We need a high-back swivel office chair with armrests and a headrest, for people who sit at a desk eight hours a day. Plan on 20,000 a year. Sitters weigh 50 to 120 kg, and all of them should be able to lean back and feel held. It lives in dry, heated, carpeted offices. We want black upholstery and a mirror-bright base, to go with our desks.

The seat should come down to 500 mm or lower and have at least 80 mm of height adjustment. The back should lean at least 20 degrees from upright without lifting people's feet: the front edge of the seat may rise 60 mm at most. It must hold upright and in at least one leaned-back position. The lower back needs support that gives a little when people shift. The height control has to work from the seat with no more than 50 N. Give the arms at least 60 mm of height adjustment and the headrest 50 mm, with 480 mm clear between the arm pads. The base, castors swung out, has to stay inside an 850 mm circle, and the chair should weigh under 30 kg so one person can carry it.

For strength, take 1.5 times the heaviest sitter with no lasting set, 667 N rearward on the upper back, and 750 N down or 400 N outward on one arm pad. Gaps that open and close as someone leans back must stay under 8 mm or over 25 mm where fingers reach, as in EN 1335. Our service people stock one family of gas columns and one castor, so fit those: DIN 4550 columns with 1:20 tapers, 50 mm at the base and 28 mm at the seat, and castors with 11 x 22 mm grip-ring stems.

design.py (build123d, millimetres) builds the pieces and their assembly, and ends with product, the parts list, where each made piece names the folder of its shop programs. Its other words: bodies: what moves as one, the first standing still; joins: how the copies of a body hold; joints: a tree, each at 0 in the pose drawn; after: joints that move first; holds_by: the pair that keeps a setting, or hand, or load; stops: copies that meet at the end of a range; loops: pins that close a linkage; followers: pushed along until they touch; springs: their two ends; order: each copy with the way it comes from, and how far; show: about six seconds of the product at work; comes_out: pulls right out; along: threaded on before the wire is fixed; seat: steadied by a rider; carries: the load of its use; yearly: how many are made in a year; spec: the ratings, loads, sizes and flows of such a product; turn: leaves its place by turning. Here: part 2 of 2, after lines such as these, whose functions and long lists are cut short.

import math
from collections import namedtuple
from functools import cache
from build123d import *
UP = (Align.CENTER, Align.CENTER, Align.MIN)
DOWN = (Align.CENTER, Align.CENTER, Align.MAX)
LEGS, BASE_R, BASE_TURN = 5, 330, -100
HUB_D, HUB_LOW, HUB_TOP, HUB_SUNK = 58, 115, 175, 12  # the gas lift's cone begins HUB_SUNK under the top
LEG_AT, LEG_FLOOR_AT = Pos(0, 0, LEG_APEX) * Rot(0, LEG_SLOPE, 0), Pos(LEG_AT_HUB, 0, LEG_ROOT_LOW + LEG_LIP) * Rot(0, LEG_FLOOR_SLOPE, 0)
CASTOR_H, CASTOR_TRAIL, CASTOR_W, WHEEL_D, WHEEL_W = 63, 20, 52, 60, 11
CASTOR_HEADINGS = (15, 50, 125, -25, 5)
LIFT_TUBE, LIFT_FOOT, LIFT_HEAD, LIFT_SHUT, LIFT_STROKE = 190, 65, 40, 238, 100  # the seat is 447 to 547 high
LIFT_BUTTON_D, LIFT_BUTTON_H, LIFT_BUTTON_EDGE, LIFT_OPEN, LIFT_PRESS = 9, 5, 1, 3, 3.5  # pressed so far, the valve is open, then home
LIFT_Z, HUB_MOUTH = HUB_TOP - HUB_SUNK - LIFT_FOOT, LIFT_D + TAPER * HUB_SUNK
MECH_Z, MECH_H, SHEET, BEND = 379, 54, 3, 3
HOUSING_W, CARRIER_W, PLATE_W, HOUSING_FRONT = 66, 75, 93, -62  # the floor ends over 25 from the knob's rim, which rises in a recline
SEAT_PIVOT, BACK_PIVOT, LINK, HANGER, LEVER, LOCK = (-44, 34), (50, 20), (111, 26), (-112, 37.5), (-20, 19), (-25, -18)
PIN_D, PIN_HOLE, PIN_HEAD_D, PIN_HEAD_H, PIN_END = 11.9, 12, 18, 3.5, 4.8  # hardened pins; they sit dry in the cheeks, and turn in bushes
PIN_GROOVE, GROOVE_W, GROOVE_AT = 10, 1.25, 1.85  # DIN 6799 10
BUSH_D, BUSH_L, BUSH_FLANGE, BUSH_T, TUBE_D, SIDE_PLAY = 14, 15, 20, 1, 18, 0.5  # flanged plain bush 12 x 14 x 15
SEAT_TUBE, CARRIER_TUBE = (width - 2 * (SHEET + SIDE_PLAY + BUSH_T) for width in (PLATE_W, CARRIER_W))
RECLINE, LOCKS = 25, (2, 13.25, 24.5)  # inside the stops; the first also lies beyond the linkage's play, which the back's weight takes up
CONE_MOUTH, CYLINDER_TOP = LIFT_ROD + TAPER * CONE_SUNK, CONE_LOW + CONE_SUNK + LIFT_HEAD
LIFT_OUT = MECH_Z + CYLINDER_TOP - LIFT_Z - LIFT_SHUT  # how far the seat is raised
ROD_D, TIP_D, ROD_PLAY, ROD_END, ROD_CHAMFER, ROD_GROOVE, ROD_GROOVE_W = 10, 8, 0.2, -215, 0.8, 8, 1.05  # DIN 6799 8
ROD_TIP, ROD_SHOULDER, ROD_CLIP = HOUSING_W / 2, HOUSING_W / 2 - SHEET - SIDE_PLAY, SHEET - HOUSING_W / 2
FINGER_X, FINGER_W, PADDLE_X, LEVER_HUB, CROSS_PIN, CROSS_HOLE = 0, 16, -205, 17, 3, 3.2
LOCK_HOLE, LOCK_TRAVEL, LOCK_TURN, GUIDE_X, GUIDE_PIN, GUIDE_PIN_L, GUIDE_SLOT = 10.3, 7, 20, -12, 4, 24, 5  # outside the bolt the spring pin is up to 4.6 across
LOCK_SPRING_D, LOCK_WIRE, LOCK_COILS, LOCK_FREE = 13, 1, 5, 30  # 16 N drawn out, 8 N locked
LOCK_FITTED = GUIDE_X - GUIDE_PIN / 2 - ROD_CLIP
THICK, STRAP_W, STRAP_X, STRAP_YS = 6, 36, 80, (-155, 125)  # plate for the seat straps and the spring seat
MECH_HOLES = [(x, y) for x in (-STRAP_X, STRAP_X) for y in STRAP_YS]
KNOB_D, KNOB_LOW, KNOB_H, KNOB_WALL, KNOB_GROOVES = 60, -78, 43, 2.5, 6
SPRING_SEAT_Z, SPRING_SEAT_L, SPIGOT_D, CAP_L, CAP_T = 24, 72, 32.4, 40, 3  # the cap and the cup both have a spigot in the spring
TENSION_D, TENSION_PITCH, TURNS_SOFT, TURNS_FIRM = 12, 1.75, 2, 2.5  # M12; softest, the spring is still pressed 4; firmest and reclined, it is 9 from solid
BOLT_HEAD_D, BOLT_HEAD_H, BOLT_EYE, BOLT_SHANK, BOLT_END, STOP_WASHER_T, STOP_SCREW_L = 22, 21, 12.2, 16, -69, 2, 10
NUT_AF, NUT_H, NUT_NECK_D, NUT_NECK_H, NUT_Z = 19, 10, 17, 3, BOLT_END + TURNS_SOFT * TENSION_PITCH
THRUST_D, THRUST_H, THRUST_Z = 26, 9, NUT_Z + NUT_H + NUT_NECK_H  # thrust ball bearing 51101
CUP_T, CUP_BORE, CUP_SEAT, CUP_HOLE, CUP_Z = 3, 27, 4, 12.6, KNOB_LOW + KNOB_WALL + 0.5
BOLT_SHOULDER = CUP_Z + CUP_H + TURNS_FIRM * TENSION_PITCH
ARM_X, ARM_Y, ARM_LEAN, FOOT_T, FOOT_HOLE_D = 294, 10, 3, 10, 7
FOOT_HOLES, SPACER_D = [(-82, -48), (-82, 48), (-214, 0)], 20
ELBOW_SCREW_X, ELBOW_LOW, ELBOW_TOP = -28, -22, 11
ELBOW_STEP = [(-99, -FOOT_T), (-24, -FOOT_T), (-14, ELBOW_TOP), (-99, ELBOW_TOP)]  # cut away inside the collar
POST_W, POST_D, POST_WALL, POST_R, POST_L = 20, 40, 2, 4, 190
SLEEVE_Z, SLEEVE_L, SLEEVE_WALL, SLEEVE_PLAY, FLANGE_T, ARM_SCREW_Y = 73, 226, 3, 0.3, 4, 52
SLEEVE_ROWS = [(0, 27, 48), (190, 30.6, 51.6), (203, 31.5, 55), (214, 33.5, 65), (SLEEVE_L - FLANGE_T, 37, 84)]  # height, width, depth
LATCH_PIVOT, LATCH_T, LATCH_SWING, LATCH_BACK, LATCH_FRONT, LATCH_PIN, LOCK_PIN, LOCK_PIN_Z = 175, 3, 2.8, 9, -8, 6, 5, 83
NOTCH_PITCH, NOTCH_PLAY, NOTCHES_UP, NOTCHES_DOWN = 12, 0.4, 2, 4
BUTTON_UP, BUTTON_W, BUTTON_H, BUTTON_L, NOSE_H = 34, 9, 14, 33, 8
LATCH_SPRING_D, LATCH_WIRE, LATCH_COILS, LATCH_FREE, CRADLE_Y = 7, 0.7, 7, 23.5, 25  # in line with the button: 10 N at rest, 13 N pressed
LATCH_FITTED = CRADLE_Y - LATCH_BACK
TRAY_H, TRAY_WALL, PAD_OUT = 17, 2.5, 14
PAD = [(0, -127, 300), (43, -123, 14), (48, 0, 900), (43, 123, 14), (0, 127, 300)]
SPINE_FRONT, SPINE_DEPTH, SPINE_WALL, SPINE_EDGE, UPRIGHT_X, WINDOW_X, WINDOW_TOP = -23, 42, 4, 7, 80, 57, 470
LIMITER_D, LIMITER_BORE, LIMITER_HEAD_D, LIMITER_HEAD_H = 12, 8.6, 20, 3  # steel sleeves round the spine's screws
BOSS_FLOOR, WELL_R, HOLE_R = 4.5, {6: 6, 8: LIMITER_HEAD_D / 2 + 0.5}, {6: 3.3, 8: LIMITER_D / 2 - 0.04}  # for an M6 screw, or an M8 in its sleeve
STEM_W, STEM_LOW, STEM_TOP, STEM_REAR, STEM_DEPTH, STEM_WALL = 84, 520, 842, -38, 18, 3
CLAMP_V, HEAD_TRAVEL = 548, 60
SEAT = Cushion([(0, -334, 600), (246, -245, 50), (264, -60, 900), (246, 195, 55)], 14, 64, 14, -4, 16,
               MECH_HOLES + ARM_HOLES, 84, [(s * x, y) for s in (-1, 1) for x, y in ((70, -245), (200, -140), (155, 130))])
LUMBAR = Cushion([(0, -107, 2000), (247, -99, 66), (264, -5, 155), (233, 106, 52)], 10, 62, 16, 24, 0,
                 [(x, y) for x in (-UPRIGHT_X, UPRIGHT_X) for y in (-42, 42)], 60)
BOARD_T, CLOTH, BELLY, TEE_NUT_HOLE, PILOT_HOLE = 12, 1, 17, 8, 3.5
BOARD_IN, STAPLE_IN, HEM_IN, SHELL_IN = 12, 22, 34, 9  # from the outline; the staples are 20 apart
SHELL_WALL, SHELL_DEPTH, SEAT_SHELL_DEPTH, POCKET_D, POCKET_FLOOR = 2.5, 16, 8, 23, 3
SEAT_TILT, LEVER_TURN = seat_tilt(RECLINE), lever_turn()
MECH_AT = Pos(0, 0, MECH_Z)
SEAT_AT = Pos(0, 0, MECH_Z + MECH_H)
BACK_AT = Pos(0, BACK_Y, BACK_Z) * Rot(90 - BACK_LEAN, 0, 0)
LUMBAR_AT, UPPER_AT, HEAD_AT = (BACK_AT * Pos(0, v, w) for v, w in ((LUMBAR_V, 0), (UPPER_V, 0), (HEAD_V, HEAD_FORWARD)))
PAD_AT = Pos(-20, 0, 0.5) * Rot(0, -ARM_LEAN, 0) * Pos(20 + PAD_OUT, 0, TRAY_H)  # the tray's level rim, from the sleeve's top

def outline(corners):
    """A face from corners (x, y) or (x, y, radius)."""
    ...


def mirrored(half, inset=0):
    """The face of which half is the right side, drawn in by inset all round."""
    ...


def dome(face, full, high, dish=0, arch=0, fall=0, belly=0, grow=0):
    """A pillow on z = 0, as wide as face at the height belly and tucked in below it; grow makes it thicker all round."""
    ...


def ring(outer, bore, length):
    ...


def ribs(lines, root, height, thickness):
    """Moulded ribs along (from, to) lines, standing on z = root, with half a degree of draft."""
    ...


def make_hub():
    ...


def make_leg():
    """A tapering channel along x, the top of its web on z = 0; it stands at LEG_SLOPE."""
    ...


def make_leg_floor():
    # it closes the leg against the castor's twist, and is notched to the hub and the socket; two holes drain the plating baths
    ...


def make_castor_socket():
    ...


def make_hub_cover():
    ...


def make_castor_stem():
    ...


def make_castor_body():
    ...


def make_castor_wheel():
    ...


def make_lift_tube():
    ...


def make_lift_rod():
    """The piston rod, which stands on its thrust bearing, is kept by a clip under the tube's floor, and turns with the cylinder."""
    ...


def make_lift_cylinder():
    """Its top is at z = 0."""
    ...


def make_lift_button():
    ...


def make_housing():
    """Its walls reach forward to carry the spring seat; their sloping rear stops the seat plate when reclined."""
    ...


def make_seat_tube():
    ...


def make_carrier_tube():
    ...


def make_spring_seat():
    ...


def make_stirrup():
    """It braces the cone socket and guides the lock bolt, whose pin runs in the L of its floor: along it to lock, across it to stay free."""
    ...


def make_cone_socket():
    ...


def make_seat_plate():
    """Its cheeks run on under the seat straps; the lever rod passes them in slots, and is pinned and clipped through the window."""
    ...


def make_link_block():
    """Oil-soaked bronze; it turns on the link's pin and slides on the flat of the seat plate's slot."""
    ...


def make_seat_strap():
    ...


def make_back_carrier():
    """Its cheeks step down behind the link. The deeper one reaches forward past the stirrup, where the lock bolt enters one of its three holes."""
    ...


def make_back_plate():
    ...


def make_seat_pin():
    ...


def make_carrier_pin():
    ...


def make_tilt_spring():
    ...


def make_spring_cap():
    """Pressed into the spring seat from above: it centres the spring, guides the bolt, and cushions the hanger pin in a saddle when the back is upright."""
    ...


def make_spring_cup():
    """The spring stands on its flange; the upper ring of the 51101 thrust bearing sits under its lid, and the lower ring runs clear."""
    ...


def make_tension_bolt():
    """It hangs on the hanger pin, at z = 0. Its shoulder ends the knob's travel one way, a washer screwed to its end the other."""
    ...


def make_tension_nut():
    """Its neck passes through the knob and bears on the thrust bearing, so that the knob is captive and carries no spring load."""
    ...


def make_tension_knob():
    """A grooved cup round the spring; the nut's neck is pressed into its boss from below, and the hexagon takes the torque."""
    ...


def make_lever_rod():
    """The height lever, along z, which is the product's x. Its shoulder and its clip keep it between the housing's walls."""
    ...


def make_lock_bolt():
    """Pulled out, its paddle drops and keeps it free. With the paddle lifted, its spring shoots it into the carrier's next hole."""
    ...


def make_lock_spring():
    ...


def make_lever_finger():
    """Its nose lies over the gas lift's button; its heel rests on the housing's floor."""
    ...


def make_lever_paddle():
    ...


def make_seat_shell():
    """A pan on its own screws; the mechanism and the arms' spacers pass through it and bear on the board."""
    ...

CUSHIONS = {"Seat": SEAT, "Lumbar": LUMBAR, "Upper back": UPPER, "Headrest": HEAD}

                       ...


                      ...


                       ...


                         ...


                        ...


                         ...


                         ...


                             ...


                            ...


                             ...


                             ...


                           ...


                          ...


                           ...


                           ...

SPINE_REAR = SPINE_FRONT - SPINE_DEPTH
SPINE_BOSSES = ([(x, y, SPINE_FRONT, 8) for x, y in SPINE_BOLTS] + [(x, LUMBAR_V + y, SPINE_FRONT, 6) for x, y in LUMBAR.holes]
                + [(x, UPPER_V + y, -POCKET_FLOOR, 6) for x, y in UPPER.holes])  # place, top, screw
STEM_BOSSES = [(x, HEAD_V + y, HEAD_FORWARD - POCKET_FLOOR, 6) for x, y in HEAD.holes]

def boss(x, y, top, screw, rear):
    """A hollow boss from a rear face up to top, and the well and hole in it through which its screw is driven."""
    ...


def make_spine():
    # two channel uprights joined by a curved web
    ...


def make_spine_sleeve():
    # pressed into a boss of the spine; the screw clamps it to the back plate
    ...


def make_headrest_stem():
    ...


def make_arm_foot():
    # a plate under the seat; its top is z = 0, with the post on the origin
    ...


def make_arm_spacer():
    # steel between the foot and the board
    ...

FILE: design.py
def make_arm_post():
    with BuildPart() as post:
        with BuildSketch(Plane.XY.offset(POST_L)):
            RectangleRounded(POST_W, POST_D, POST_R)
            RectangleRounded(POST_W - 2 * POST_WALL, POST_D - 2 * POST_WALL, POST_R - POST_WALL, mode=Mode.SUBTRACT)
        extrude(amount=-POST_L - 5)
        split(bisect_by=Plane.XY.rotated((0, -ARM_LEAN, 0)))
        with Locations((0, 0, LOCK_PIN_Z)):
            Cylinder(LOCK_PIN / 2, 2 * POST_W, rotation=(0, 90, 0), mode=Mode.SUBTRACT)
    return post.part

def make_elbow_cover():
    """A bowl under the foot, with a collar round the post."""
    wall = 2.5
    outside, inside = boss(ELBOW_SCREW_X, 0, -FOOT_T, 6, ELBOW_LOW)
    with BuildPart() as elbow:
        for inset, mode in ((0, Mode.ADD), (wall, Mode.SUBTRACT)):
            with BuildPart(mode=mode) as bowl:
                with BuildSketch(Plane.XY.offset(ELBOW_TOP).reverse()):
                    with Locations((-21, 0)):
                        RectangleRounded(80 - 2 * inset, 61 - 2 * inset, 17 - inset)
                extrude(amount=ELBOW_TOP - ELBOW_LOW - inset, taper=1.5)
                fillet(bowl.edges().group_by(Axis.Z)[0], 15 - inset)
        with BuildSketch(Plane.XZ):
            add(outline(ELBOW_STEP))
        extrude(amount=40, both=True, mode=Mode.SUBTRACT)
        add(outside)
        add(inside, mode=Mode.SUBTRACT)
    return elbow.part


def sleeve_body(wall):
    """The tube and its flare; wall gives the room in them, which rises through the flange."""
    with BuildPart() as body:
        _, wide, deep = SLEEVE_ROWS[-1]
        for rows in [SLEEVE_ROWS[:2], SLEEVE_ROWS[1:]] + [[SLEEVE_ROWS[-1], (SLEEVE_L, wide + 0.4, deep + 0.4)]] * (wall > 0):
            for z, width, depth in rows:
                with BuildSketch(Plane.XY.offset(z)):
                    slant = max(1, depth / SLEEVE_ROWS[1][2])
                    RectangleRounded(width - 2 * wall, depth - 2 * wall * slant, 9 - wall)
            loft()
    return body.part


def make_arm_sleeve():
    flange, guide = SLEEVE_ROWS[-1][0], POST_L - SLEEVE_Z - NOTCHES_UP * NOTCH_PITCH + 3
    x, y = POST_W / 2 + SLEEVE_PLAY, POST_D / 2 + SLEEVE_PLAY
    root, wall, axis, spring = SLEEVE_ROWS[1][0], SLEEVE_ROWS[1][2] / 2 - SLEEVE_WALL + 0.1, LATCH_PIVOT + BUTTON_UP, LATCH_SPRING_D / 2 + 0.1
    with BuildPart() as room:
        add(sleeve_body(SLEEVE_WALL))
        # narrow ribs with straight crests guide the post as far as it always reaches
        for at in [Rot(0, 0, turn + half) * Pos(crest, s * apart) for turn, crest, apart in ((0, x, 14), (90, y, 3.5)) for half in (0, 180) for s in (-1, 1)]:
            with BuildSketch(at * Plane.YZ.location):
                Trapezoid(3.4, guide, 89.47, align=(Align.CENTER, Align.MIN))
            extrude(amount=6, mode=Mode.SUBTRACT)
        # a cradle for the latch spring, open to the top: two cheeks, and a stepped rib with a lead-in
        add(ribs([((s * (spring + 1.2), wall), (s * (spring + 1.2), 40)) for s in (-1, 1)], root, axis + spring - root, 2.2), mode=Mode.SUBTRACT)
        with BuildSketch(Plane.YZ):
            add(outline([(wall, root), (wall + 0.2, axis - spring), (CRADLE_Y, axis - spring), (CRADLE_Y + 0.05, axis + spring), (40, flange), (40, root)]))
        extrude(amount=1.1, both=True, mode=Mode.SUBTRACT)
    with BuildPart() as sleeve:
        add(sleeve_body(0))
        with BuildSketch(Plane.XY.offset(SLEEVE_L).reverse()):
            RectangleRounded(41, 2 * ARM_SCREW_Y + 20, 14)
        extrude(amount=SLEEVE_L - flange, taper=3)
        add(room.part, mode=Mode.SUBTRACT)
        with Locations((0, -ARM_SCREW_Y, flange), (0, ARM_SCREW_Y, flange)):
            Cone(2.6, 2.7, FLANGE_T, align=UP, mode=Mode.SUBTRACT)
        with Locations((0, 0, LATCH_PIVOT)):
            Cylinder(LATCH_PIN / 2, 50, rotation=(0, 90, 0), mode=Mode.SUBTRACT)
        add(button_window(), mode=Mode.SUBTRACT)
    return sleeve.part


def button_window():
    with BuildPart() as window:
        with BuildSketch(Plane.XZ.offset(95)):
            with Locations((0, LATCH_PIVOT + BUTTON_UP + 1)):
                RectangleRounded(BUTTON_W + 2, BUTTON_H + 4.6, 3)
        extrude(amount=-77, taper=0.6)
    return window.part


def make_arm_latch():
    # flat, about its pivot; x is the product's y. The lock pin lies in a notch, or in the slanted slot when it is swung
    held = SLEEVE_Z + LATCH_PIVOT - LOCK_PIN_Z
    notches = [held + k * NOTCH_PITCH for k in range(-NOTCHES_DOWN, NOTCHES_UP + 1)]
    end, slant, gap = -notches[-1] - 7.5, math.tan(math.radians(LATCH_SWING)), LOCK_PIN + NOTCH_PLAY
    nose, peg = (BUTTON_UP - NOSE_H / 2, BUTTON_UP + NOSE_H / 2), (BUTTON_UP - 2.25, BUTTON_UP + 2.25)
    with BuildPart() as latch:
        with BuildSketch():
            add(outline([(LATCH_FRONT + 0.7, end, 3), (17, end, 3), (LATCH_BACK, -25, 20), (LATCH_BACK, peg[0]), (LATCH_BACK + 4, peg[0], 1.5), (LATCH_BACK + 4, peg[1], 1.5),
                         (LATCH_BACK, peg[1]), (LATCH_BACK, nose[1] + 3, 2), (LATCH_FRONT, nose[1] + 3, 1.5), (LATCH_FRONT, nose[1]), (-18, nose[1], 1.5), (-18, nose[0], 1.5),
                         (LATCH_FRONT, nose[0])]))
            Circle(LATCH_PIN / 2 + 0.25, mode=Mode.SUBTRACT)
            SlotArc(Edge.make_line(*[(d * slant, -d) for d in (notches[0], notches[-1])]), gap, mode=Mode.SUBTRACT)
            for d in notches:
                with Locations((-LOCK_PIN / 2 - 0.05, -d)):
                    RectangleRounded(d * slant + gap - 1.5, gap, 1.2, align=(Align.MIN, Align.CENTER), mode=Mode.SUBTRACT)
        extrude(amount=LATCH_T / 2, both=True)
    return latch.part


def make_arm_button():
    # it is glued onto the latch's nose
    with BuildPart() as button:
        with BuildSketch():
            RectangleRounded(BUTTON_W, BUTTON_H, 3)
        extrude(amount=BUTTON_L, taper=0.6)
        fillet(button.edges().group_by(Axis.Z)[-1], 2)
        with BuildSketch():
            Rectangle(LATCH_T + 0.35, NOSE_H + 0.35)
        extrude(amount=BUTTON_L - 3, taper=0.52, mode=Mode.SUBTRACT)
    return button.part


def make_latch_spring():
    return ring(LATCH_SPRING_D, LATCH_SPRING_D - 2 * LATCH_WIRE, LATCH_FITTED)


def tray_body(wall):
    """The bevelled underside of the pad, level, and the wedge by which it sits on the leaning sleeve."""
    with BuildPart() as body:
        with BuildSketch(Plane(PAD_AT).reverse()):
            add(mirrored(PAD, wall))
        extrude(amount=TRAY_H - wall, taper=18)
        fillet(body.faces().sort_by(Axis.Z)[0].edges(), 4 - wall)
        with BuildSketch(Plane.XY.offset(6).reverse()):
            with Locations((2, 0)):
                RectangleRounded(38 - 2 * wall, 2 * ARM_SCREW_Y + 22 - 2 * wall, 12 - wall)
        extrude(amount=6 - wall, taper=5)
    return body.part


def tray_room():
    """The cells between the tray's ribs and bosses."""
    with BuildPart() as room:
        add(tray_body(TRAY_WALL))
        add(ribs([((x, -130), (x, 130)) for x in (0, 28)] + [((-40, y), (70, y)) for y in (-90, -ARM_SCREW_Y, 0, ARM_SCREW_Y, 90)], 0, 25, 2.2), mode=Mode.SUBTRACT)
        with Locations((0, -ARM_SCREW_Y), (0, ARM_SCREW_Y)):
            Cone(5.5, 5.1, 25, align=UP, mode=Mode.SUBTRACT)
    return room.part


def make_arm_tray():
    with BuildPart() as tray:
        add(tray_body(0))
        add(tray_room(), mode=Mode.SUBTRACT)
        with Locations((0, -ARM_SCREW_Y), (0, ARM_SCREW_Y)):
            Cone(2, 1.85, 15, align=UP, mode=Mode.SUBTRACT)  # for 4.8 tapping screws
    return tray.part


def pad_crown():
    return dome(mirrored(PAD), 16, 14, dish=-2, arch=6)


def make_arm_pad():
    """Self-skinning polyurethane, foamed onto the tray and into its cells."""
    with BuildPart() as pad:
        add(pad_crown())
        add(PAD_AT.inverse() * tray_room())
    return pad.part


# Standard parts

def make_button_screw(d, length):
    """ISO 7380"""
    with BuildPart() as screw:
        with BuildSketch(Plane.XZ):
            add(outline([(0, -length), (d / 2, -length), (d / 2, 0), (0.875 * d, 0), (0.875 * d, 0.1 * d), (0.7 * d, 0.42 * d, 0.6 * d), (0.36 * d, 0.55 * d), (0, 0.55 * d)]))
        revolve(axis=Axis.Z)
        with BuildSketch(Plane.XY.offset(0.2 * d)):
            RegularPolygon((d + 2) / 4, 6, major_radius=False)
        extrude(amount=d, mode=Mode.SUBTRACT)
    return screw.part


def make_tapping_screw(length):
    with BuildPart() as screw:
        with BuildSketch(Plane.XZ):
            add(outline([(0, -length), (0.5, -length), (2.4, 3.8 - length), (2.4, 0), (4.55, 0), (4.55, 4, 1.7), (0, 4)]))
        revolve(axis=Axis.Z)
    return screw.part


def hexagon(flats, height, bore=0):
    with BuildPart() as part:
        with BuildSketch():
            RegularPolygon(flats / 2, 6, major_radius=False)
            if bore:
                Circle(bore / 2, mode=Mode.SUBTRACT)
        extrude(amount=height)
    return part.part


def make_clamp_bolt():
    with BuildPart() as bolt:
        add(hexagon(13, 5.3))
        Cylinder(4, 45, align=DOWN)
    return bolt.part


def make_pivot_bush():
    with BuildPart() as bush:
        add(ring(BUSH_FLANGE, PIN_HOLE, BUSH_T))
        with Locations((0, 0, BUSH_T - BUSH_L)):
            add(ring(BUSH_D, PIN_HOLE, BUSH_L))
    return bush.part


def make_e_clip(groove, outside, thickness):
    with BuildPart() as clip:
        add(ring(outside, groove, thickness))
        Box(outside, 0.84 * groove, thickness, align=(Align.MIN, Align.CENTER, Align.MIN), mode=Mode.SUBTRACT)
    return clip.part


def make_spring_pin(d, length):
    with BuildPart() as pin:
        with Locations((0, 0, -length / 2)):
            Cylinder(d / 2, length)
            chamfer(pin.edges().filter_by(GeomType.CIRCLE), 0.2 * d, 0.1 * d)
            Cylinder(0.3 * d, length, mode=Mode.SUBTRACT)
        with Locations((0, -d / 2, -length / 2)):
            Box(0.12 * d, d, length, mode=Mode.SUBTRACT)
    return pin.part


def make_grooved_pin():
    # its three ridges, which bite into the sleeve, are left out
    with BuildPart() as pin:
        Cylinder(LATCH_PIN / 2, 30)
        chamfer(pin.edges().filter_by(GeomType.CIRCLE), 0.4)
    return pin.part


def make_tee_nut():
    # its four prongs, which bite into the board, are left out
    with BuildPart() as nut:
        add(ring(19, 6, 1.3))
        with Locations((0, 0, -10.7)):
            add(ring(7.7, 6, 10.7))
    return nut.part


def make_staple():
    with BuildPart() as staple:
        with BuildSketch(Plane.XZ):
            add(mirrored([(5.75, 0), (5.75, -7.35), (6.4, -7.35), (6.4, 0.65)]))
        extrude(amount=0.475, both=True)
    return staple.part


def make_rubber_mount():
    with BuildPart() as mount:
        Cylinder(10, 20, align=UP)
        Cylinder(3, 18, align=DOWN)
        with Locations((0, 0, 20)):
            Cylinder(3, 6, align=DOWN, mode=Mode.SUBTRACT)
    return mount.part

def make_star_knob():
    with BuildPart() as knob:
        with BuildSketch(Plane.XY.offset(13)) as star:
            Circle(20)
            with PolarLocations(22.4, 7):
                Circle(6, mode=Mode.SUBTRACT)
            fillet(star.vertices(), 2.4)
        extrude(amount=13)
        fillet(knob.edges().group_by(Axis.Z)[-1], 2)
        Cylinder(7, 13, align=UP)
        Cylinder(4, 14, align=UP, mode=Mode.SUBTRACT)
    return knob.part


# Where the copies stand

FLIP, ALONG_X = Rot(0, 180, 0), Rot(0, 90, 0)
SIDES, BEHIND = (-1, 1), Pos(0, 0, -CLOTH) * FLIP
PLACES = dict(zip(CUSHIONS, (SEAT_AT, LUMBAR_AT, UPPER_AT, HEAD_AT)))
LEG_TURNS = [Rot(0, 0, BASE_TURN + 360 / LEGS * k) for k in range(LEGS)]
CASTORS = [Pos((turn * Pos(BASE_R, 0, CASTOR_H)).position) * Rot(0, 0, heading) for turn, heading in zip(LEG_TURNS, CASTOR_HEADINGS)]
WHEELS = [at * Pos(CASTOR_TRAIL, s * (CASTOR_W / 2 - WHEEL_W), WHEEL_D / 2 - CASTOR_H) * Rot(-90 * s, 0, 0) for at in CASTORS for s in SIDES]
FEET = [SEAT_AT * Pos(s * ARM_X, ARM_Y, -SEAT_SHELL_DEPTH) * Rot(0, 0, 90 - 90 * s) for s in SIDES]
POSTS = [at * Rot(0, ARM_LEAN, 0) for at in FEET]
TRAYS = [at * Pos(0, 0, SLEEVE_Z + SLEEVE_L) for at in POSTS]

SLEEVES = [at * Rot(0, 0, 90 - 90 * s) * Pos(0, 0, SLEEVE_Z) for at, s in zip(POSTS, SIDES)]  # both buttons face forward
LATCHES = [at * Pos(0, 0, LATCH_PIVOT) for at in SLEEVES]
LOCK_AT = MECH_AT * Pos(0, *LOCK) * Rot(180 - LOCK_TURN, 0, 0)  # its paddle hangs to the rear, and its guide pin points along z
CLAMP_AT = BACK_AT * Pos(0, CLAMP_V, SPINE_REAR) * FLIP


def mech(place, x=0):
    return MECH_AT * Pos(x, *place)


def staple_places(name):
    c = CUSHIONS[name]
    line = mirrored(c.half, STAPLE_IN).outer_wire()
    return [PLACES[name] * Plane(line @ (k / c.staples) - (0, 0, CLOTH), line % (k / c.staples), (0, 0, -1)).location for k in range(c.staples)]


if __name__ == "__main__":
    leg, socket, stem, castor, wheel = make_leg(), make_castor_socket(), make_castor_stem(), make_castor_body(), make_castor_wheel()
    leg_floor, strap, seat_pin, bush, block, paddle = make_leg_floor(), make_seat_strap(), make_seat_pin(), make_pivot_bush(), make_link_block(), make_lever_paddle()
    tee_nut, staple, mount, spine_sleeve, spacer = make_tee_nut(), make_staple(), make_rubber_mount(), make_spine_sleeve(), make_arm_spacer()
    foot, post, elbow, sleeve, latch = make_arm_foot(), make_arm_post(), make_elbow_cover(), make_arm_sleeve(), make_arm_latch()
    button, latch_spring, tray, pad = make_arm_button(), make_latch_spring(), make_arm_tray(), make_arm_pad()
    tray_screw, shell_screw = make_tapping_screw(16), make_tapping_screw(19)
    pin_clip, rod_clip = make_e_clip(PIN_GROOVE, 20, 1.2), make_e_clip(ROD_GROOVE, 16, 1)
    cross_pin, lock_pin, latch_pin = make_spring_pin(CROSS_PIN, 16), make_spring_pin(LOCK_PIN, POST_W), make_grooved_pin()
    m6x10, m6x12, m6x20, m6x30, m8x16 = (make_button_screw(*size) for size in ((6, 10), (6, 12), (6, 20), (6, 30), (8, 16)))
    assembly = Compound(children=[
        Pos(0, 0, HUB_LOW) * make_hub(),  # Hub-1
        *[turn * LEG_AT * leg for turn in LEG_TURNS],  # Leg
        *[turn * LEG_FLOOR_AT * leg_floor for turn in LEG_TURNS],  # Leg floor
        *[at * socket for at in CASTORS],  # Castor socket
        LEG_TURNS[0] * make_hub_cover(),  # Hub cover-1
        *[at * stem for at in CASTORS],  # Castor stem
        *[at * castor for at in CASTORS],  # Castor body
        *[at * wheel for at in WHEELS],  # Castor wheel
        Pos(0, 0, LIFT_Z) * make_lift_tube(),  # Lift tube-1
        Pos(0, 0, LIFT_Z) * make_lift_rod(),  # Lift rod-1
        mech((0, CYLINDER_TOP)) * make_lift_cylinder(),  # Lift cylinder-1
        mech((0, CYLINDER_TOP)) * make_lift_button(),  # Lift button-1
        MECH_AT * make_housing(),  # Housing-1
        mech((HANGER[0], SPRING_SEAT_Z)) * make_spring_seat(),  # Spring seat-1
        MECH_AT * make_stirrup(),  # Stirrup-1
        MECH_AT * make_cone_socket(),  # Cone socket-1
        MECH_AT * make_seat_plate(),  # Seat plate-1
        *[mech((y, MECH_H - THICK)) * strap for y in STRAP_YS],  # Seat strap
        MECH_AT * make_back_carrier(),  # Back carrier-1
        BACK_AT * Pos(0, 0, SPINE_FRONT) * make_back_plate(),  # Back plate-1
        *[mech(at, PLATE_W / 2) * ALONG_X * seat_pin for at in (SEAT_PIVOT, HANGER, LINK)],  # Seat pin
        mech(BACK_PIVOT, CARRIER_W / 2) * ALONG_X * make_carrier_pin(),  # Carrier pin-1
        *[mech(at, -w / 2 - GROOVE_AT + 0.02) * ALONG_X * Rot(0, 0, 180) * pin_clip for at, w in ((SEAT_PIVOT, PLATE_W), (HANGER, PLATE_W), (LINK, PLATE_W), (BACK_PIVOT, CARRIER_W))],  # Pin clip
        mech(SEAT_PIVOT, -SEAT_TUBE / 2) * ALONG_X * make_seat_tube(),  # Seat tube-1
        mech(BACK_PIVOT, -CARRIER_TUBE / 2) * ALONG_X * make_carrier_tube(),  # Carrier tube-1
        *[mech(at, s * length / 2) * Rot(0, 90 * s, 0) * bush for at, length in ((SEAT_PIVOT, SEAT_TUBE), (BACK_PIVOT, CARRIER_TUBE)) for s in SIDES],  # Pivot bush
        *[mech(LINK, s * (PLATE_W - SIDE_PLAY) / 2) * Rot(0, -90 * s, 0) * block for s in SIDES],  # Link block
        mech(HANGER) * make_tension_bolt(),  # Tension bolt-1
        mech((HANGER[0], SPRING_SEAT_Z + THICK)) * make_spring_cap(),  # Spring cap-1
        mech((HANGER[0], CUP_Z + CUP_T)) * make_tilt_spring(),  # Tilt spring-1
        mech((HANGER[0], CUP_Z)) * make_spring_cup(),  # Spring cup-1
        mech((HANGER[0], THRUST_Z)) * ring(THRUST_D, TENSION_D + 0.1, THRUST_H),  # Thrust bearing-1
        mech((HANGER[0], KNOB_LOW)) * make_tension_knob(),  # Tension knob-1
        mech((HANGER[0], NUT_Z)) * make_tension_nut(),  # Tension nut-1
        mech((HANGER[0], BOLT_END)) * FLIP * ring(15, 5.3, STOP_WASHER_T),  # Stop washer-1
        mech((HANGER[0], BOLT_END - STOP_WASHER_T)) * FLIP * make_button_screw(5, STOP_SCREW_L),  # Stop screw-1
        mech(LEVER) * ALONG_X * make_lever_rod(),  # Lever rod-1
        mech(LEVER, FINGER_X) * Plane.YZ.location * make_lever_finger(),  # Lever finger-1
        *[at * Pos(PADDLE_X, 0) * paddle for at in (mech(LEVER), LOCK_AT)],  # Lever paddle
        *[at * Pos(x, 0, 8) * cross_pin for at, x in ((mech(LEVER), FINGER_X), (mech(LEVER), PADDLE_X), (LOCK_AT, PADDLE_X))],  # Cross pin
        mech(LEVER, ROD_CLIP + 0.02) * ALONG_X * rod_clip,  # Rod clip-1
        LOCK_AT * ALONG_X * make_lock_bolt(),  # Lock bolt-1
        LOCK_AT * Pos(GUIDE_X, 0, GUIDE_PIN_L - LOCK_SPRING_D / 2) * make_spring_pin(GUIDE_PIN, GUIDE_PIN_L),  # Guide pin-1
        mech(LOCK, ROD_CLIP) * ALONG_X * make_lock_spring(),  # Lock spring-1
        SEAT_AT * make_seat_board(),  # Seat board-1
        SEAT_AT * make_seat_foam(),  # Seat foam-1
        SEAT_AT * make_seat_cover(),  # Seat cover-1
        SEAT_AT * make_seat_shell(),  # Seat shell-1
        *[SEAT_AT * Pos(x, y, -SEAT_SHELL_DEPTH) * FLIP * shell_screw for x, y in SEAT.pilots],  # Shell screw
        LUMBAR_AT * make_lumbar_board(),  # Lumbar board-1
        LUMBAR_AT * make_lumbar_foam(),  # Lumbar foam-1
        LUMBAR_AT * make_lumbar_cover(),  # Lumbar cover-1
        LUMBAR_AT * BEHIND * make_lumbar_shell(),  # Lumbar shell-1
        UPPER_AT * make_upper_back_board(),  # Upper back board-1
        UPPER_AT * make_upper_back_foam(),  # Upper back foam-1
        UPPER_AT * make_upper_back_cover(),  # Upper back cover-1
        UPPER_AT * BEHIND * make_upper_back_shell(),  # Upper back shell-1
        HEAD_AT * make_headrest_board(),  # Headrest board-1
        HEAD_AT * make_headrest_foam(),  # Headrest foam-1
        HEAD_AT * make_headrest_cover(),  # Headrest cover-1
        HEAD_AT * BEHIND * make_headrest_shell(),  # Headrest shell-1
        *[PLACES[name] * Pos(x, y, BOARD_T) * tee_nut for name, c in CUSHIONS.items() for x, y in c.holes],  # Tee nut
        *[at * staple for name in CUSHIONS for at in staple_places(name)],  # Staple
        *[MECH_AT * Pos(x, y, MECH_H - THICK) * FLIP * m6x20 for x, y in MECH_HOLES],  # Seat screw
        BACK_AT * make_spine(),  # Spine-1
        *[BACK_AT * Pos(x, y, top - BOSS_FLOOR) * FLIP * spine_sleeve for x, y, top, _ in SPINE_BOSSES[:3]],  # Spine sleeve
        *[BACK_AT * Pos(x, y, top - BOSS_FLOOR - LIMITER_HEAD_H) * FLIP * m8x16 for x, y, top, _ in SPINE_BOSSES[:3]],  # Spine screw
        *[LUMBAR_AT * Pos(x, y, -POCKET_FLOOR) * FLIP * mount for x, y in LUMBAR.holes],  # Rubber mount
        *[BACK_AT * Pos(x, y, top - BOSS_FLOOR) * FLIP * m6x10 for x, y, top, _ in SPINE_BOSSES[3:7]],  # Lumbar screw
        *[BACK_AT * Pos(x, y, top - BOSS_FLOOR) * FLIP * m6x20 for x, y, top, _ in SPINE_BOSSES[7:] + STEM_BOSSES],  # Cushion screw
        BACK_AT * make_headrest_stem(),  # Headrest stem-1
        BACK_AT * Pos(0, CLAMP_V, STEM_REAR + BOSS_FLOOR) * make_clamp_bolt(),  # Clamp bolt-1
        CLAMP_AT * ring(16, 8.4, 1.6),  # Clamp washer-1
        CLAMP_AT * Pos(0, 0, 1.6) * make_star_knob(),  # Clamp knob-1
        *[at * foot for at in FEET],  # Arm foot
        *[at * Pos(x, y) * spacer for at in FEET for x, y in FOOT_HOLES],  # Arm spacer
        *[at * Pos(x, y, -FOOT_T) * FLIP * m6x30 for at in FEET for x, y in FOOT_HOLES],  # Arm screw
        *[at * post for at in POSTS],  # Arm post
        *[at * elbow for at in FEET],  # Elbow cover
        *[at * Pos(ELBOW_SCREW_X, 0, -FOOT_T - BOSS_FLOOR) * FLIP * m6x12 for at in FEET],  # Elbow screw
        *[at * sleeve for at in SLEEVES],  # Arm sleeve
        *[at * Plane.YZ.location * latch for at in LATCHES],  # Arm latch
        *[at * Pos(POST_W / 2, 0, LOCK_PIN_Z) * ALONG_X * Rot(0, 0, 90 + 90 * s) * lock_pin for at, s in zip(POSTS, SIDES)],  # Lock pin
        *[at * ALONG_X * latch_pin for at in LATCHES],  # Latch pin
        *[at * Pos(0, LATCH_BACK, BUTTON_UP) * Rot(-90, 0, 0) * latch_spring for at in LATCHES],  # Latch spring
        *[at * Pos(0, LATCH_FRONT, BUTTON_UP) * Rot(90, 0, 0) * button for at in LATCHES],  # Arm button
        *[at * tray for at in TRAYS],  # Arm tray
        *[at * Pos(0, s * ARM_SCREW_Y, -FLANGE_T) * FLIP * tray_screw for at in TRAYS for s in SIDES],  # Tray screw
        *[at * PAD_AT * pad for at in TRAYS],  # Arm pad
    ])


def names(piece, last, first=1):
    return [f"{piece}-{k}" for k in range(first, last + 1)]


def one(*pieces, n=1):
    return [f"{piece}-{n}" for piece in pieces]


def share(piece, counts):
    """The copies of a piece that belong to each cushion."""
    return {name: names(piece, sum(counts[:k + 1]), sum(counts[:k]) + 1) for k, name in enumerate(CUSHIONS)}


def made(name, material, finish, **more):
    return {name: {"folder": name.lower().replace(" ", "_"), "material": material, "finish": finish, **more}}


def bought(name, what, material, finish, grams, **more):
    return {name: {"bought": what, "material": material, "finish": finish, "grams": grams, **more}}


def thread(male, d, pitch, start, end):
    return {"male": male, "d": d, "pitch": pitch, "from": start, "to": end}


def point(at):
    return list(at.position)


def way(at, *direction):
    return [round(v, 6) for v in (at * Pos(*direction)).position - at.position]


def put(copies, direction=None, travel=60):
    return {"put": copies, "from": direction, "travel": travel} if direction else {"put": copies}


X, Y, Z, NX, NY, NZ = [1, 0, 0], [0, 1, 0], [0, 0, 1], [-1, 0, 0], [0, -1, 0], [0, 0, -1]
FORWARD, REARWARD, UP_BACK = way(BACK_AT, *Z), way(BACK_AT, *NZ), way(BACK_AT, *Y)
TEE_NUTS = share("Tee nut", [len(c.holes) for c in CUSHIONS.values()])
STAPLES = share("Staple", [c.staples for c in CUSHIONS.values()])
PARTS = {name: one(f"{name} board", f"{name} foam", f"{name} cover", f"{name} shell") + TEE_NUTS[name] + STAPLES[name] for name in CUSHIONS}
ARMS = {1: "right", 2: "left"}
NYLON, PLATE, HEADED, BLACK, POWDER, FABRIC = "PA6-GF30", "structural steel S355", "cold-heading steel C10C", "#1d1e21 plastic", "#1d1e21 paint", "#25272e fabric"
LIFT = "lockable chair gas spring DIN 4550, 50/28, stroke 100, 238 to 338 mm, chromed, 350 N, 120 kg"
CASTOR = "hoodless twin-wheel castor 60, stem 11 x 22, static load at least 1010 N"


def cushion_steps(name):
    front, rear = way(PLACES[name], *Z), way(PLACES[name], *NZ)
    return {"group": name, "steps": [put(one(f"{name} board")), put(TEE_NUTS[name], front, 20), put(one(f"{name} foam"), front), put(one(f"{name} cover"), front, 100),
                                     put(STAPLES[name], rear, 20), put(one(f"{name} shell"), rear, 30)]}


def arm_steps(n):
    """The unpinned sleeve is slid low, so that the spring goes on the latch in the open; raising it takes the spring into its cradle."""
    up, down, out = (way(POSTS[n - 1], *v) for v in (Z, NZ, X))
    return {"group": f"arm {n}", "steps": [
        put(one("Arm foot", n=n)), put(one("Arm post", n=n), up), put(one("Arm latch", n=n), up, 220), put(one("Lock pin", n=n), out, 30), put(one("Arm sleeve", n=n), up, 260),
        {**put(one("Latch spring", n=n), Y, 20), "aside": {f"Arm sleeve-{n}": [30 * v for v in down]}}, put(one("Latch pin", n=n), out, 40), put(one("Arm button", n=n), NY, 45),
        {"group": f"pad {n}", "steps": [put(one("Arm tray", n=n)), put(one("Arm pad", n=n), Z)]}, put([f"@pad {n}"], up), put(names("Tray screw", 2 * n, 2 * n - 1), down, 25),
        put(one("Elbow cover", n=n), NZ), put(one("Elbow screw", n=n), NZ, 30)]}


product = {
    "name": "High-back office chair",
    "yearly": 20000,
    "pieces": {
        **made("Hub", "mild steel S235", "chrome"), **made("Leg", PLATE, "chrome"), **made("Leg floor", PLATE, "chrome"), **made("Castor socket", HEADED, "chrome"),
        **made("Hub cover", "ABS", "chrome"),
        **bought("Castor stem", CASTOR, "zinc steel", "zinc steel", 30), **bought("Castor body", CASTOR, "pa6", "#2a2b2f plastic", 40),
        **bought("Castor wheel", CASTOR, "pa6", "#303236 plastic", 28),
        **bought("Lift tube", LIFT, "steel", "chrome", 430), **bought("Lift rod", LIFT, "steel", "chrome", 120),

        **bought("Lift cylinder", LIFT, "steel", "chrome", 385), **bought("Lift button", LIFT, "zinc steel", "zinc steel", 5),
        **made("Housing", PLATE, POWDER), **made("Seat tube", "mild steel S235", POWDER), **made("Carrier tube", "mild steel S235", POWDER),
        **made("Spring seat", PLATE, POWDER), **made("Stirrup", PLATE, POWDER), **made("Cone socket", "mild steel S235", POWDER),
        **made("Seat plate", PLATE, POWDER), **made("Seat strap", PLATE, POWDER),
        **made("Back carrier", PLATE, POWDER), **made("Back plate", PLATE, POWDER),
        **made("Seat pin", "bolt steel 23MnB4", "zinc steel"), **made("Carrier pin", "bolt steel 23MnB4", "zinc steel"), "Pin clip": {"bought": "DIN6799 10"},

        **bought("Pivot bush", "flanged plain bush 12 x 14 x 15, flange 20, plastic", "filled pa6 with solid lubricant", "dark grey plastic", 1.1),
        **made("Link block", "sintered bronze", "bronze"),
        **made("Tension bolt", "bolt steel 23MnB4", "zinc steel",
               threads=[thread(True, TENSION_D, TENSION_PITCH, [0, 0, BOLT_SHOULDER - HANGER[1]], [0, 0, BOLT_END - HANGER[1]])]),
        **made("Tension nut", HEADED, "zinc steel", threads=[thread(False, TENSION_D, TENSION_PITCH, [0, 0, 0], [0, 0, NUT_H + NUT_NECK_H])]),
        **bought("Thrust bearing", "thrust ball bearing 51101, 12 x 26 x 9", "bearing steel 100Cr6", "hardened steel", 22),
        **bought("Stop washer", "thick washer DIN 7349 M5, 5.3 x 15 x 2, zinc steel", "mild steel", "zinc steel", 2.4),
        **made("Spring cap", "PA6", BLACK), **made("Tilt spring", "spring steel", "blackened steel"), **made("Spring cup", HEADED, "zinc steel"), **made("Tension knob", NYLON, BLACK),
        **made("Lever rod", "alloy steel 42CrMo4", "zinc steel"), **made("Lever finger", NYLON, BLACK), **made("Lever paddle", NYLON, BLACK), "Rod clip": {"bought": "DIN6799 8"},
        **bought("Cross pin", "slotted spring pin ISO 8752 3 x 16, heavy duty, 6.32 kN", "spring steel", "blackened steel", 0.6),
        **made("Lock bolt", "alloy steel 42CrMo4", "zinc steel"), **made("Lock spring", "spring steel", "spring steel"),
        **bought("Guide pin", "slotted spring pin ISO 8752 4 x 24, heavy duty, 11.24 kN", "spring steel", "blackened steel", 1.4),
        **{k: v for name in CUSHIONS for k, v in {**made(f"{name} board", "plywood", "plywood"), **made(f"{name} foam", "foam", "#d9d2b0 plastic"),
                                                  **made(f"{name} cover", "fabric", FABRIC), **made(f"{name} shell", "PP", "#303236 plastic")}.items()},
        **bought("Tee nut", "tee nut M6 x 12, four prongs, steel", "mild steel", "zinc steel", 4.4, threads=[thread(False, 6, 1, [0, 0, -10.7], [0, 0, 1.3])]),
        **bought("Staple", "staple 80/8, crown 12.8 x leg 8, upholstery", "zinc steel", "zinc steel", 0.13),
        **made("Spine", NYLON, BLACK), **made("Spine sleeve", HEADED, "zinc steel"), **made("Headrest stem", NYLON, BLACK),
        **bought("Rubber mount", "rubber buffer mount 20 x 20 M6, stud 18 mm and tapped hole", "rubber bonded to steel", "black", 20,
                 threads=[thread(True, 6, 1, [0, 0, 0], [0, 0, -18]), thread(False, 6, 1, [0, 0, 20], [0, 0, 14])]),
        # the machine screws carry a locking patch, which their names leave out
        **{name: {"bought": size, "finish": "blackened steel"} for name, size in {
            "Seat screw": "ISO7380 M6x20", "Arm screw": "ISO7380 M6x30", "Spine screw": "ISO7380 M8x16", "Stop screw": "ISO7380 M5x10", "Lumbar screw": "ISO7380 M6x10", "Elbow screw": "ISO7380 M6x12",
            "Cushion screw": "ISO7380 M6x20", "Tray screw": "TAPPING 4.8x16", "Shell screw": "TAPPING 4.8x19", "Clamp bolt": "ISO4017 M8x45", "Clamp washer": "ISO7089 M8"}.items()},
        **bought("Clamp knob", "star knob 40, M8 threaded bush, DIN 6336", "pa6, glass-filled", BLACK, 20, threads=[thread(False, 8, 1.25, [0, 0, 0], [0, 0, 14])]),
        **made("Arm foot", PLATE, POWDER), **made("Arm spacer", HEADED, "zinc steel"), **made("Arm post", "mild steel S235", POWDER),
        **made("Elbow cover", NYLON, BLACK), **made("Arm sleeve", NYLON, BLACK),
        **made("Arm latch", "steel C45", "zinc steel"), **made("Arm button", "ABS", BLACK), **made("Latch spring", "spring steel", "spring steel"),
        **bought("Lock pin", "slotted spring pin ISO 8752 5 x 20, heavy duty, 17.54 kN", "spring steel", "blackened steel", 1.8),
        **bought("Latch pin", "parallel grooved pin ISO 8740 6 x 30, steel", "free-cutting steel", "blackened steel", 6.6),
        **made("Arm tray", NYLON, BLACK), **made("Arm pad", "foam", "#2c2e33 plastic"),
    },
    "bodies": {
        "base": ["Hub-1"],
        **{f"castor {k}": [copy] for k, copy in enumerate(names("Castor body", LEGS), 1)},
        **{f"wheel {k}": [copy] for k, copy in enumerate(names("Castor wheel", 2 * LEGS), 1)},
        "piston rod": one("Lift rod"),
        "column": one("Lift cylinder", "Housing", "Spring seat", "Stirrup", "Cone socket", "Seat tube", "Carrier tube", "Spring cap", "Tilt spring", "Lock spring") + names("Pivot bush", 4),
        "gas button": one("Lift button"),
        "lever": one("Lever rod", "Lever finger", "Lever paddle", "Rod clip") + names("Cross pin", 2),
        "lock": one("Lock bolt", "Guide pin") + ["Lever paddle-2", "Cross pin-3"],
        "seat": one("Seat plate") + names("Seat strap", 2) + names("Seat pin", 2) + names("Pin clip", 2) + PARTS["Seat"] + names("Seat screw", 4) + names("Shell screw", 6)
        + names("Arm spacer", 6) + names("Arm screw", 6) + [copy for n in ARMS for copy in one("Arm foot", "Arm post", "Elbow cover", "Elbow screw", "Lock pin", n=n)],
        **{f"{side} link": one("Link block", n=n) for n, side in ARMS.items()},
        "tension bolt": one("Tension bolt", "Stop washer", "Stop screw"),
        "tension knob": one("Tension knob", "Tension nut", "Thrust bearing", "Spring cup"),
        "back": one("Back carrier", "Back plate", "Carrier pin", "Spine") + ["Seat pin-3"] + names("Pin clip", 4, 3) + PARTS["Lumbar"] + PARTS["Upper back"]
        + names("Spine screw", 3) + names("Spine sleeve", 3) + names("Rubber mount", 4) + names("Lumbar screw", 4) + names("Cushion screw", 4),
        "headrest": one("Headrest stem", "Clamp bolt", "Clamp washer") + PARTS["Headrest"] + names("Cushion screw", 8, 5),
        "clamp knob": one("Clamp knob"),
        **{f"{side} arm": one("Arm sleeve", "Latch pin", "Latch spring", "Arm tray", "Arm pad", n=n) + names("Tray screw", 2 * n, 2 * n - 1) for n, side in ARMS.items()},
        **{f"{side} latch": one("Arm latch", "Arm button", n=n) for n, side in ARMS.items()},
    },
    "joins": [  # all welds are MIG fillets
        *[[copy, other, "weld"] for k in range(1, LEGS + 1) for copy in one("Leg", "Leg floor", n=k) for other in ("Hub-1", f"Castor socket-{k}")],
        *[[*one("Leg floor", "Leg", n=k), "weld"] for k in range(1, LEGS + 1)],
        *[[*one("Castor stem", "Castor socket", n=k), "press"] for k in range(1, LEGS + 1)],  # by the stem's grip ring
        ["Lift tube-1", "Hub-1", "press"], ["Lift cylinder-1", "Cone socket-1", "press"],  # self-holding cones, driven home by the sitter
        ["Hub cover-1", "Hub-1", "rests"], ["Spring seat-1", "Housing-1", "weld"], *[[copy, "Seat plate-1", "weld"] for copy in names("Seat strap", 2)],
        ["Cone socket-1", "Housing-1", "weld"], ["Cone socket-1", "Stirrup-1", "weld"], ["Stirrup-1", "Housing-1", "weld"], ["Back plate-1", "Back carrier-1", "weld"],
        *[[tube, "Housing-1", "weld"] for tube in one("Seat tube", "Carrier tube")],
        *[[bush, tube, "press"] for bush, tube in zip(names("Pivot bush", 4), one("Seat tube", "Seat tube", "Carrier tube", "Carrier tube"))],
        ["Spring cap-1", "Spring seat-1", "press"], ["Tension nut-1", "Tension knob-1", "press"], ["Clamp bolt-1", "Headrest stem-1", "press"], *[[copy, "Spine-1", "press"] for copy in names("Spine sleeve", 3)],
        ["Cross pin-1", "Lever rod-1", "press"], ["Cross pin-2", "Lever rod-1", "press"], ["Cross pin-3", "Lock bolt-1", "press"], ["Guide pin-1", "Lock bolt-1", "press"],
        *[[*one(f"{name} foam", f"{name} {other}"), "glue"] for name in CUSHIONS for other in ("board", "cover")],  # spray glue keeps the cloth down in the hollows
        *[[*one(a, b, n=n), how] for n in ARMS for a, b, how in (("Arm post", "Arm foot", "weld"), ("Lock pin", "Arm post", "press"), ("Latch pin", "Arm sleeve", "press"),
                                                                  ("Arm button", "Arm latch", "glue"), ("Arm pad", "Arm tray", "overmould"))],
    ],
    "joints": [
        *[{"name": f"castor {k}", "type": "hinge", "on": "base", "moves": f"castor {k}", "at": point(at), "axis": Z} for k, at in enumerate(CASTORS, 1)],
        *[{"name": f"wheel {k}", "type": "hinge", "on": f"castor {(k + 1) // 2}", "moves": f"wheel {k}", "at": point(at), "axis": way(at, *Z)} for k, at in enumerate(WHEELS, 1)],
        {"name": "swivel", "type": "hinge", "on": "base", "moves": "piston rod", "at": [0, 0, LIFT_Z], "axis": Z},
        # the gas shut in by the unit's valve holds the height
        {"name": "lift", "type": "slide", "on": "piston rod", "moves": "column", "at": [0, 0, LIFT_Z + LIFT_TUBE], "axis": Z,
         "range": [-LIFT_OUT, LIFT_STROKE - LIFT_OUT], "after": {"lever": -LEVER_TURN}, "holds_by": ["Lift cylinder-1", "Lift rod-1"]},
        {"name": "gas button", "type": "slide", "on": "column", "moves": "gas button", "at": point(mech((0, CYLINDER_TOP))), "axis": Z, "range": [-LIFT_PRESS, 0]},
        {"name": "lever", "type": "hinge", "on": "column", "moves": "lever", "at": point(mech(LEVER)), "axis": X, "range": [-LEVER_TURN, 0]},
        {"name": "lock", "type": "turn-slide", "on": "column", "moves": "lock", "at": point(LOCK_AT), "axis": X, "range": {"slide": [0, LOCK_TRAVEL], "turn": [0, LOCK_TURN]},
         "after": {"recline": LOCKS[0], "lock.turn": LOCK_TURN}, "holds_by": ["Guide pin-1", "Stirrup-1"]},
        {"name": "recline", "type": "hinge", "on": "column", "moves": "back", "at": point(mech(BACK_PIVOT)), "axis": NX, "range": [0, RECLINE]},
        {"name": "seat tilt", "type": "hinge", "on": "column", "moves": "seat", "at": point(mech(SEAT_PIVOT)), "axis": NX},
        *[{"name": f"{side} link", "type": "slide", "on": "seat", "moves": f"{side} link", "at": point(mech(LINK)), "axis": Y} for side in ARMS.values()],
        {"name": "tension bolt", "type": "hinge", "on": "seat", "moves": "tension bolt", "at": point(mech(HANGER)), "axis": X},
        {"name": "tension", "type": "screw", "on": "tension bolt", "moves": "tension knob", "at": point(mech((HANGER[0], NUT_Z))), "axis": Z, "pitch": TENSION_PITCH,
         "range": [-360 * TURNS_SOFT, 360 * TURNS_FIRM]},
        {"name": "clamp", "type": "screw", "on": "headrest", "moves": "clamp knob", "at": point(CLAMP_AT), "axis": REARWARD, "pitch": 1.25, "range": [0, 3510], "comes_out": True},
        {"name": "headrest", "type": "slide", "on": "back", "moves": "headrest", "at": point(CLAMP_AT), "axis": UP_BACK, "range": [0, HEAD_TRAVEL],
         "after": {"clamp": 180}, "holds_by": ["Headrest stem-1", "Spine-1"]},
        *[joint for n, side in ARMS.items() for joint in (
            {"name": f"{side} arm", "type": "slide", "on": "seat", "moves": f"{side} arm", "at": point(SLEEVES[n - 1]), "axis": way(SLEEVES[n - 1], *Z),
             "range": [-NOTCHES_DOWN * NOTCH_PITCH, NOTCHES_UP * NOTCH_PITCH], "after": {f"{side} latch": LATCH_SWING}, "holds_by": one("Arm latch", "Lock pin", n=n)},
            {"name": f"{side} latch", "type": "hinge", "on": f"{side} arm", "moves": f"{side} latch", "at": point(LATCHES[n - 1]), "axis": way(LATCHES[n - 1], *NX),
             "range": [0, LATCH_SWING]})],
    ],
    "loops": [
        *[{"between": [f"{side} link", "back"], "at": point(mech(LINK, s * PLATE_W / 2)), "axis": X} for side, s in zip(ARMS.values(), SIDES)],
        # the bolt slides and leans in the cap's bore
        {"between": ["tension bolt", "column"], "type": "slot", "along": Z, "at": point(mech((HANGER[0], SPRING_SEAT_Z + THICK - CAP_L + CAP_T / 2))), "axis": X},
    ],
    "followers": [{"joint": "gas button", "between": ["Lift button-1", "Lever finger-1"], "toward": 1}],
    "stops": [
        {"joint": "recline", "at": 0, "between": ["Seat pin-2", "Spring cap-1"]}, {"joint": "recline", "at": RECLINE, "between": ["Seat plate-1", "Housing-1"]},
        {"joint": "lever", "at": 0, "between": ["Lever finger-1", "Housing-1"]}, {"joint": "lock.slide", "at": LOCK_TRAVEL, "between": ["Guide pin-1", "Stirrup-1"]},
        {"joint": "tension", "at": -360 * TURNS_SOFT, "between": ["Tension nut-1", "Stop washer-1"]}, {"joint": "tension", "at": 360 * TURNS_FIRM, "between": ["Spring cup-1", "Tension bolt-1"]},
        *[{"joint": "headrest", "at": at, "between": ["Clamp bolt-1", "Spine-1"]} for at in (0, HEAD_TRAVEL)],
        *[{"joint": f"{side} arm", "at": k * NOTCH_PITCH, "between": one("Arm latch", "Lock pin", n=n)} for n, side in ARMS.items() for k in (-NOTCHES_DOWN, NOTCHES_UP)],
    ],
    "springs": [
        {"copy": "Tilt spring-1", "from": ["tension knob", point(mech((HANGER[0], CUP_Z + CUP_T)))], "to": ["column", point(mech((HANGER[0], SPRING_SEAT_Z)))]},
        {"copy": "Lock spring-1", "from": ["column", point(mech(LOCK, ROD_CLIP))], "to": ["lock", point(mech(LOCK, ROD_CLIP + LOCK_FITTED))]},
        *[{"copy": f"Latch spring-{n}", "from": [f"{side} latch", point(LATCHES[n - 1] * Pos(0, LATCH_BACK, BUTTON_UP))],
           "to": [f"{side} arm", point(LATCHES[n - 1] * Pos(0, LATCH_BACK + LATCH_FITTED, BUTTON_UP))]} for n, side in ARMS.items()],
    ],
    "order": [
        put(one("Hub")), *[put([f"Leg-{k}"], way(turn, *X)) for k, turn in enumerate(LEG_TURNS, 1)],
        *[put([f"Leg floor-{k}"], way(turn * LEG_FLOOR_AT, *NZ), 20) for k, turn in enumerate(LEG_TURNS, 1)],
        *[put([f"Castor socket-{k}"], way(turn, *X)) for k, turn in enumerate(LEG_TURNS, 1)],
        *[put(one("Castor stem", "Castor body", n=k) + names("Castor wheel", 2 * k, 2 * k - 1), NZ, 30) for k in range(1, LEGS + 1)],
        put(one("Hub cover"), Z, 70), put(one("Lift tube", "Lift rod", "Lift cylinder", "Lift button"), Z, 80),
        {"group": "carrier", "steps": [put(one("Back carrier")), put(one("Back plate"), REARWARD)]},
        {"group": "top plate", "steps": [put(one("Seat plate")), put(names("Seat strap", 2), Z)]},
        {"group": "knob", "steps": [put(one("Tension knob")), put(one("Tension nut"), NZ, 30)]},
        {"group": "mechanism", "steps": [
            put(one("Housing")), put(one("Seat tube", "Carrier tube"), X, 100), put(one("Spring seat"), NY, 80), put(one("Cone socket"), Z), put(one("Stirrup"), NZ),
            put(["Pivot bush-1", "Pivot bush-3"], NX, 20), put(["Pivot bush-2", "Pivot bush-4"], X, 20), put(one("Spring cap"), Z),
            put(one("Lock spring"), NY, 30), put(one("Lock bolt"), NX, 80), put(one("Guide pin"), way(LOCK_AT, *Z), 30),
            put(["@carrier"], Y, 130), put(one("Carrier pin"), X, 90), put(["Pin clip-4"], NZ, 30),
            put(one("Lever finger"), Z), put(["@top plate"], Z), put(one("Tension bolt"), Z, 130), put(["Link block-1"], NX, 20), put(["Link block-2"], X, 20),
            put(names("Seat pin", 3), X, 110), put(names("Pin clip", 3), NZ, 30),
            put(one("Lever rod"), NX, 90), put(["Cross pin-1", "Rod clip-1"], Z, 50), put(names("Lever paddle", 2), NX, 30), put(["Cross pin-2"], Z, 30), put(["Cross pin-3"], way(LOCK_AT, *Z), 30),
            *[put([copy], NZ, 110) for copy in (*one("Tilt spring", "Spring cup", "Thrust bearing"), "@knob", *one("Stop washer", "Stop screw"))]]},
        *[cushion_steps(name) for name in CUSHIONS], *[arm_steps(n) for n in ARMS],
        {"group": "seat unit", "steps": [put(["@Seat"]), put(names("Shell screw", 6) + names("Arm spacer", 6), NZ, 30), put(["@arm 1", "@arm 2"], NZ, 20), put(names("Arm screw", 6), NZ, 40),
                                         put(["@mechanism"], NZ), put(names("Seat screw", 4), NZ, 35)]},
        put(["@seat unit"], Z, 70),
        {"group": "head", "steps": [put(one("Headrest stem")), put(one("Clamp bolt"), FORWARD), put(["@Headrest"], FORWARD), put(names("Cushion screw", 8, 5), REARWARD, 70)]},
        {"group": "lumbar pad", "steps": [put(["@Lumbar"]), put(names("Rubber mount", 4), REARWARD, 40)]},
        {"group": "back unit", "steps": [
            put(one("Spine")), put(names("Spine sleeve", 3), REARWARD), put(["@head"], FORWARD), put(one("Clamp washer"), REARWARD, 30), put(one("Clamp knob"), REARWARD, 30),
            put(["@Upper back"], FORWARD), put(names("Cushion screw", 4), REARWARD, 90), put(["@lumbar pad"], FORWARD), put(names("Lumbar screw", 4), REARWARD)]},
        put(["@back unit"], REARWARD, 100), put(names("Spine screw", 3), REARWARD),
    ],
    "show": [
        {"move": {"lever": -LEVER_TURN}, "seconds": 0.3}, {"move": {"lift": LIFT_STROKE - LIFT_OUT}, "seconds": 0.9}, {"move": {"lever": 0}, "seconds": 0.2},
        {"move": {"swivel": 70}, "seconds": 1}, {"move": {"recline": LOCKS[-1]}, "seconds": 1},
        {"move": {"lock.turn": LOCK_TURN}, "seconds": 0.15}, {"move": {"lock.slide": LOCK_TRAVEL}, "seconds": 0.15}, {"move": {"lock.slide": 0}, "seconds": 0.15},
        {"move": {"lock.turn": 0}, "seconds": 0.15}, {"move": {"recline": 0}, "seconds": 0.7},
        {"move": {"right latch": LATCH_SWING, "left latch": LATCH_SWING, "clamp": 180}, "seconds": 0.3},
        {"move": {"right arm": -NOTCHES_DOWN * NOTCH_PITCH, "left arm": -NOTCHES_DOWN * NOTCH_PITCH, "headrest": HEAD_TRAVEL}, "seconds": 0.8},
        {"move": {"right latch": 0, "left latch": 0, "clamp": 0}, "seconds": 0.3}, {"move": {"swivel": 0}, "seconds": 0.8},
    ],
    "carries": [{"on": ["Seat cover-1"], "newtons": 1180}],
    "seat": "Seat cover-1",
    "spec": {
        "size": [740, 690, 1280], "grams": 22500,
        "work": [{"drive": "lever", "by": "finger", "out": "gas button", "travel": LIFT_OPEN, "newtons": 80}],
        "loads": [{"on": "Arm tray-2", "newtons": 750, "way": NZ}, {"on": "Arm tray-1", "newtons": 400, "way": NX}, {"on": "Upper back board-1", "newtons": 667, "way": Y},
                  {"on": "Headrest board-1", "newtons": 200, "way": Y}, *[{"on": copy, "newtons": 100, "way": Z} for copy in names("Lever paddle", 2)]],
    },
}
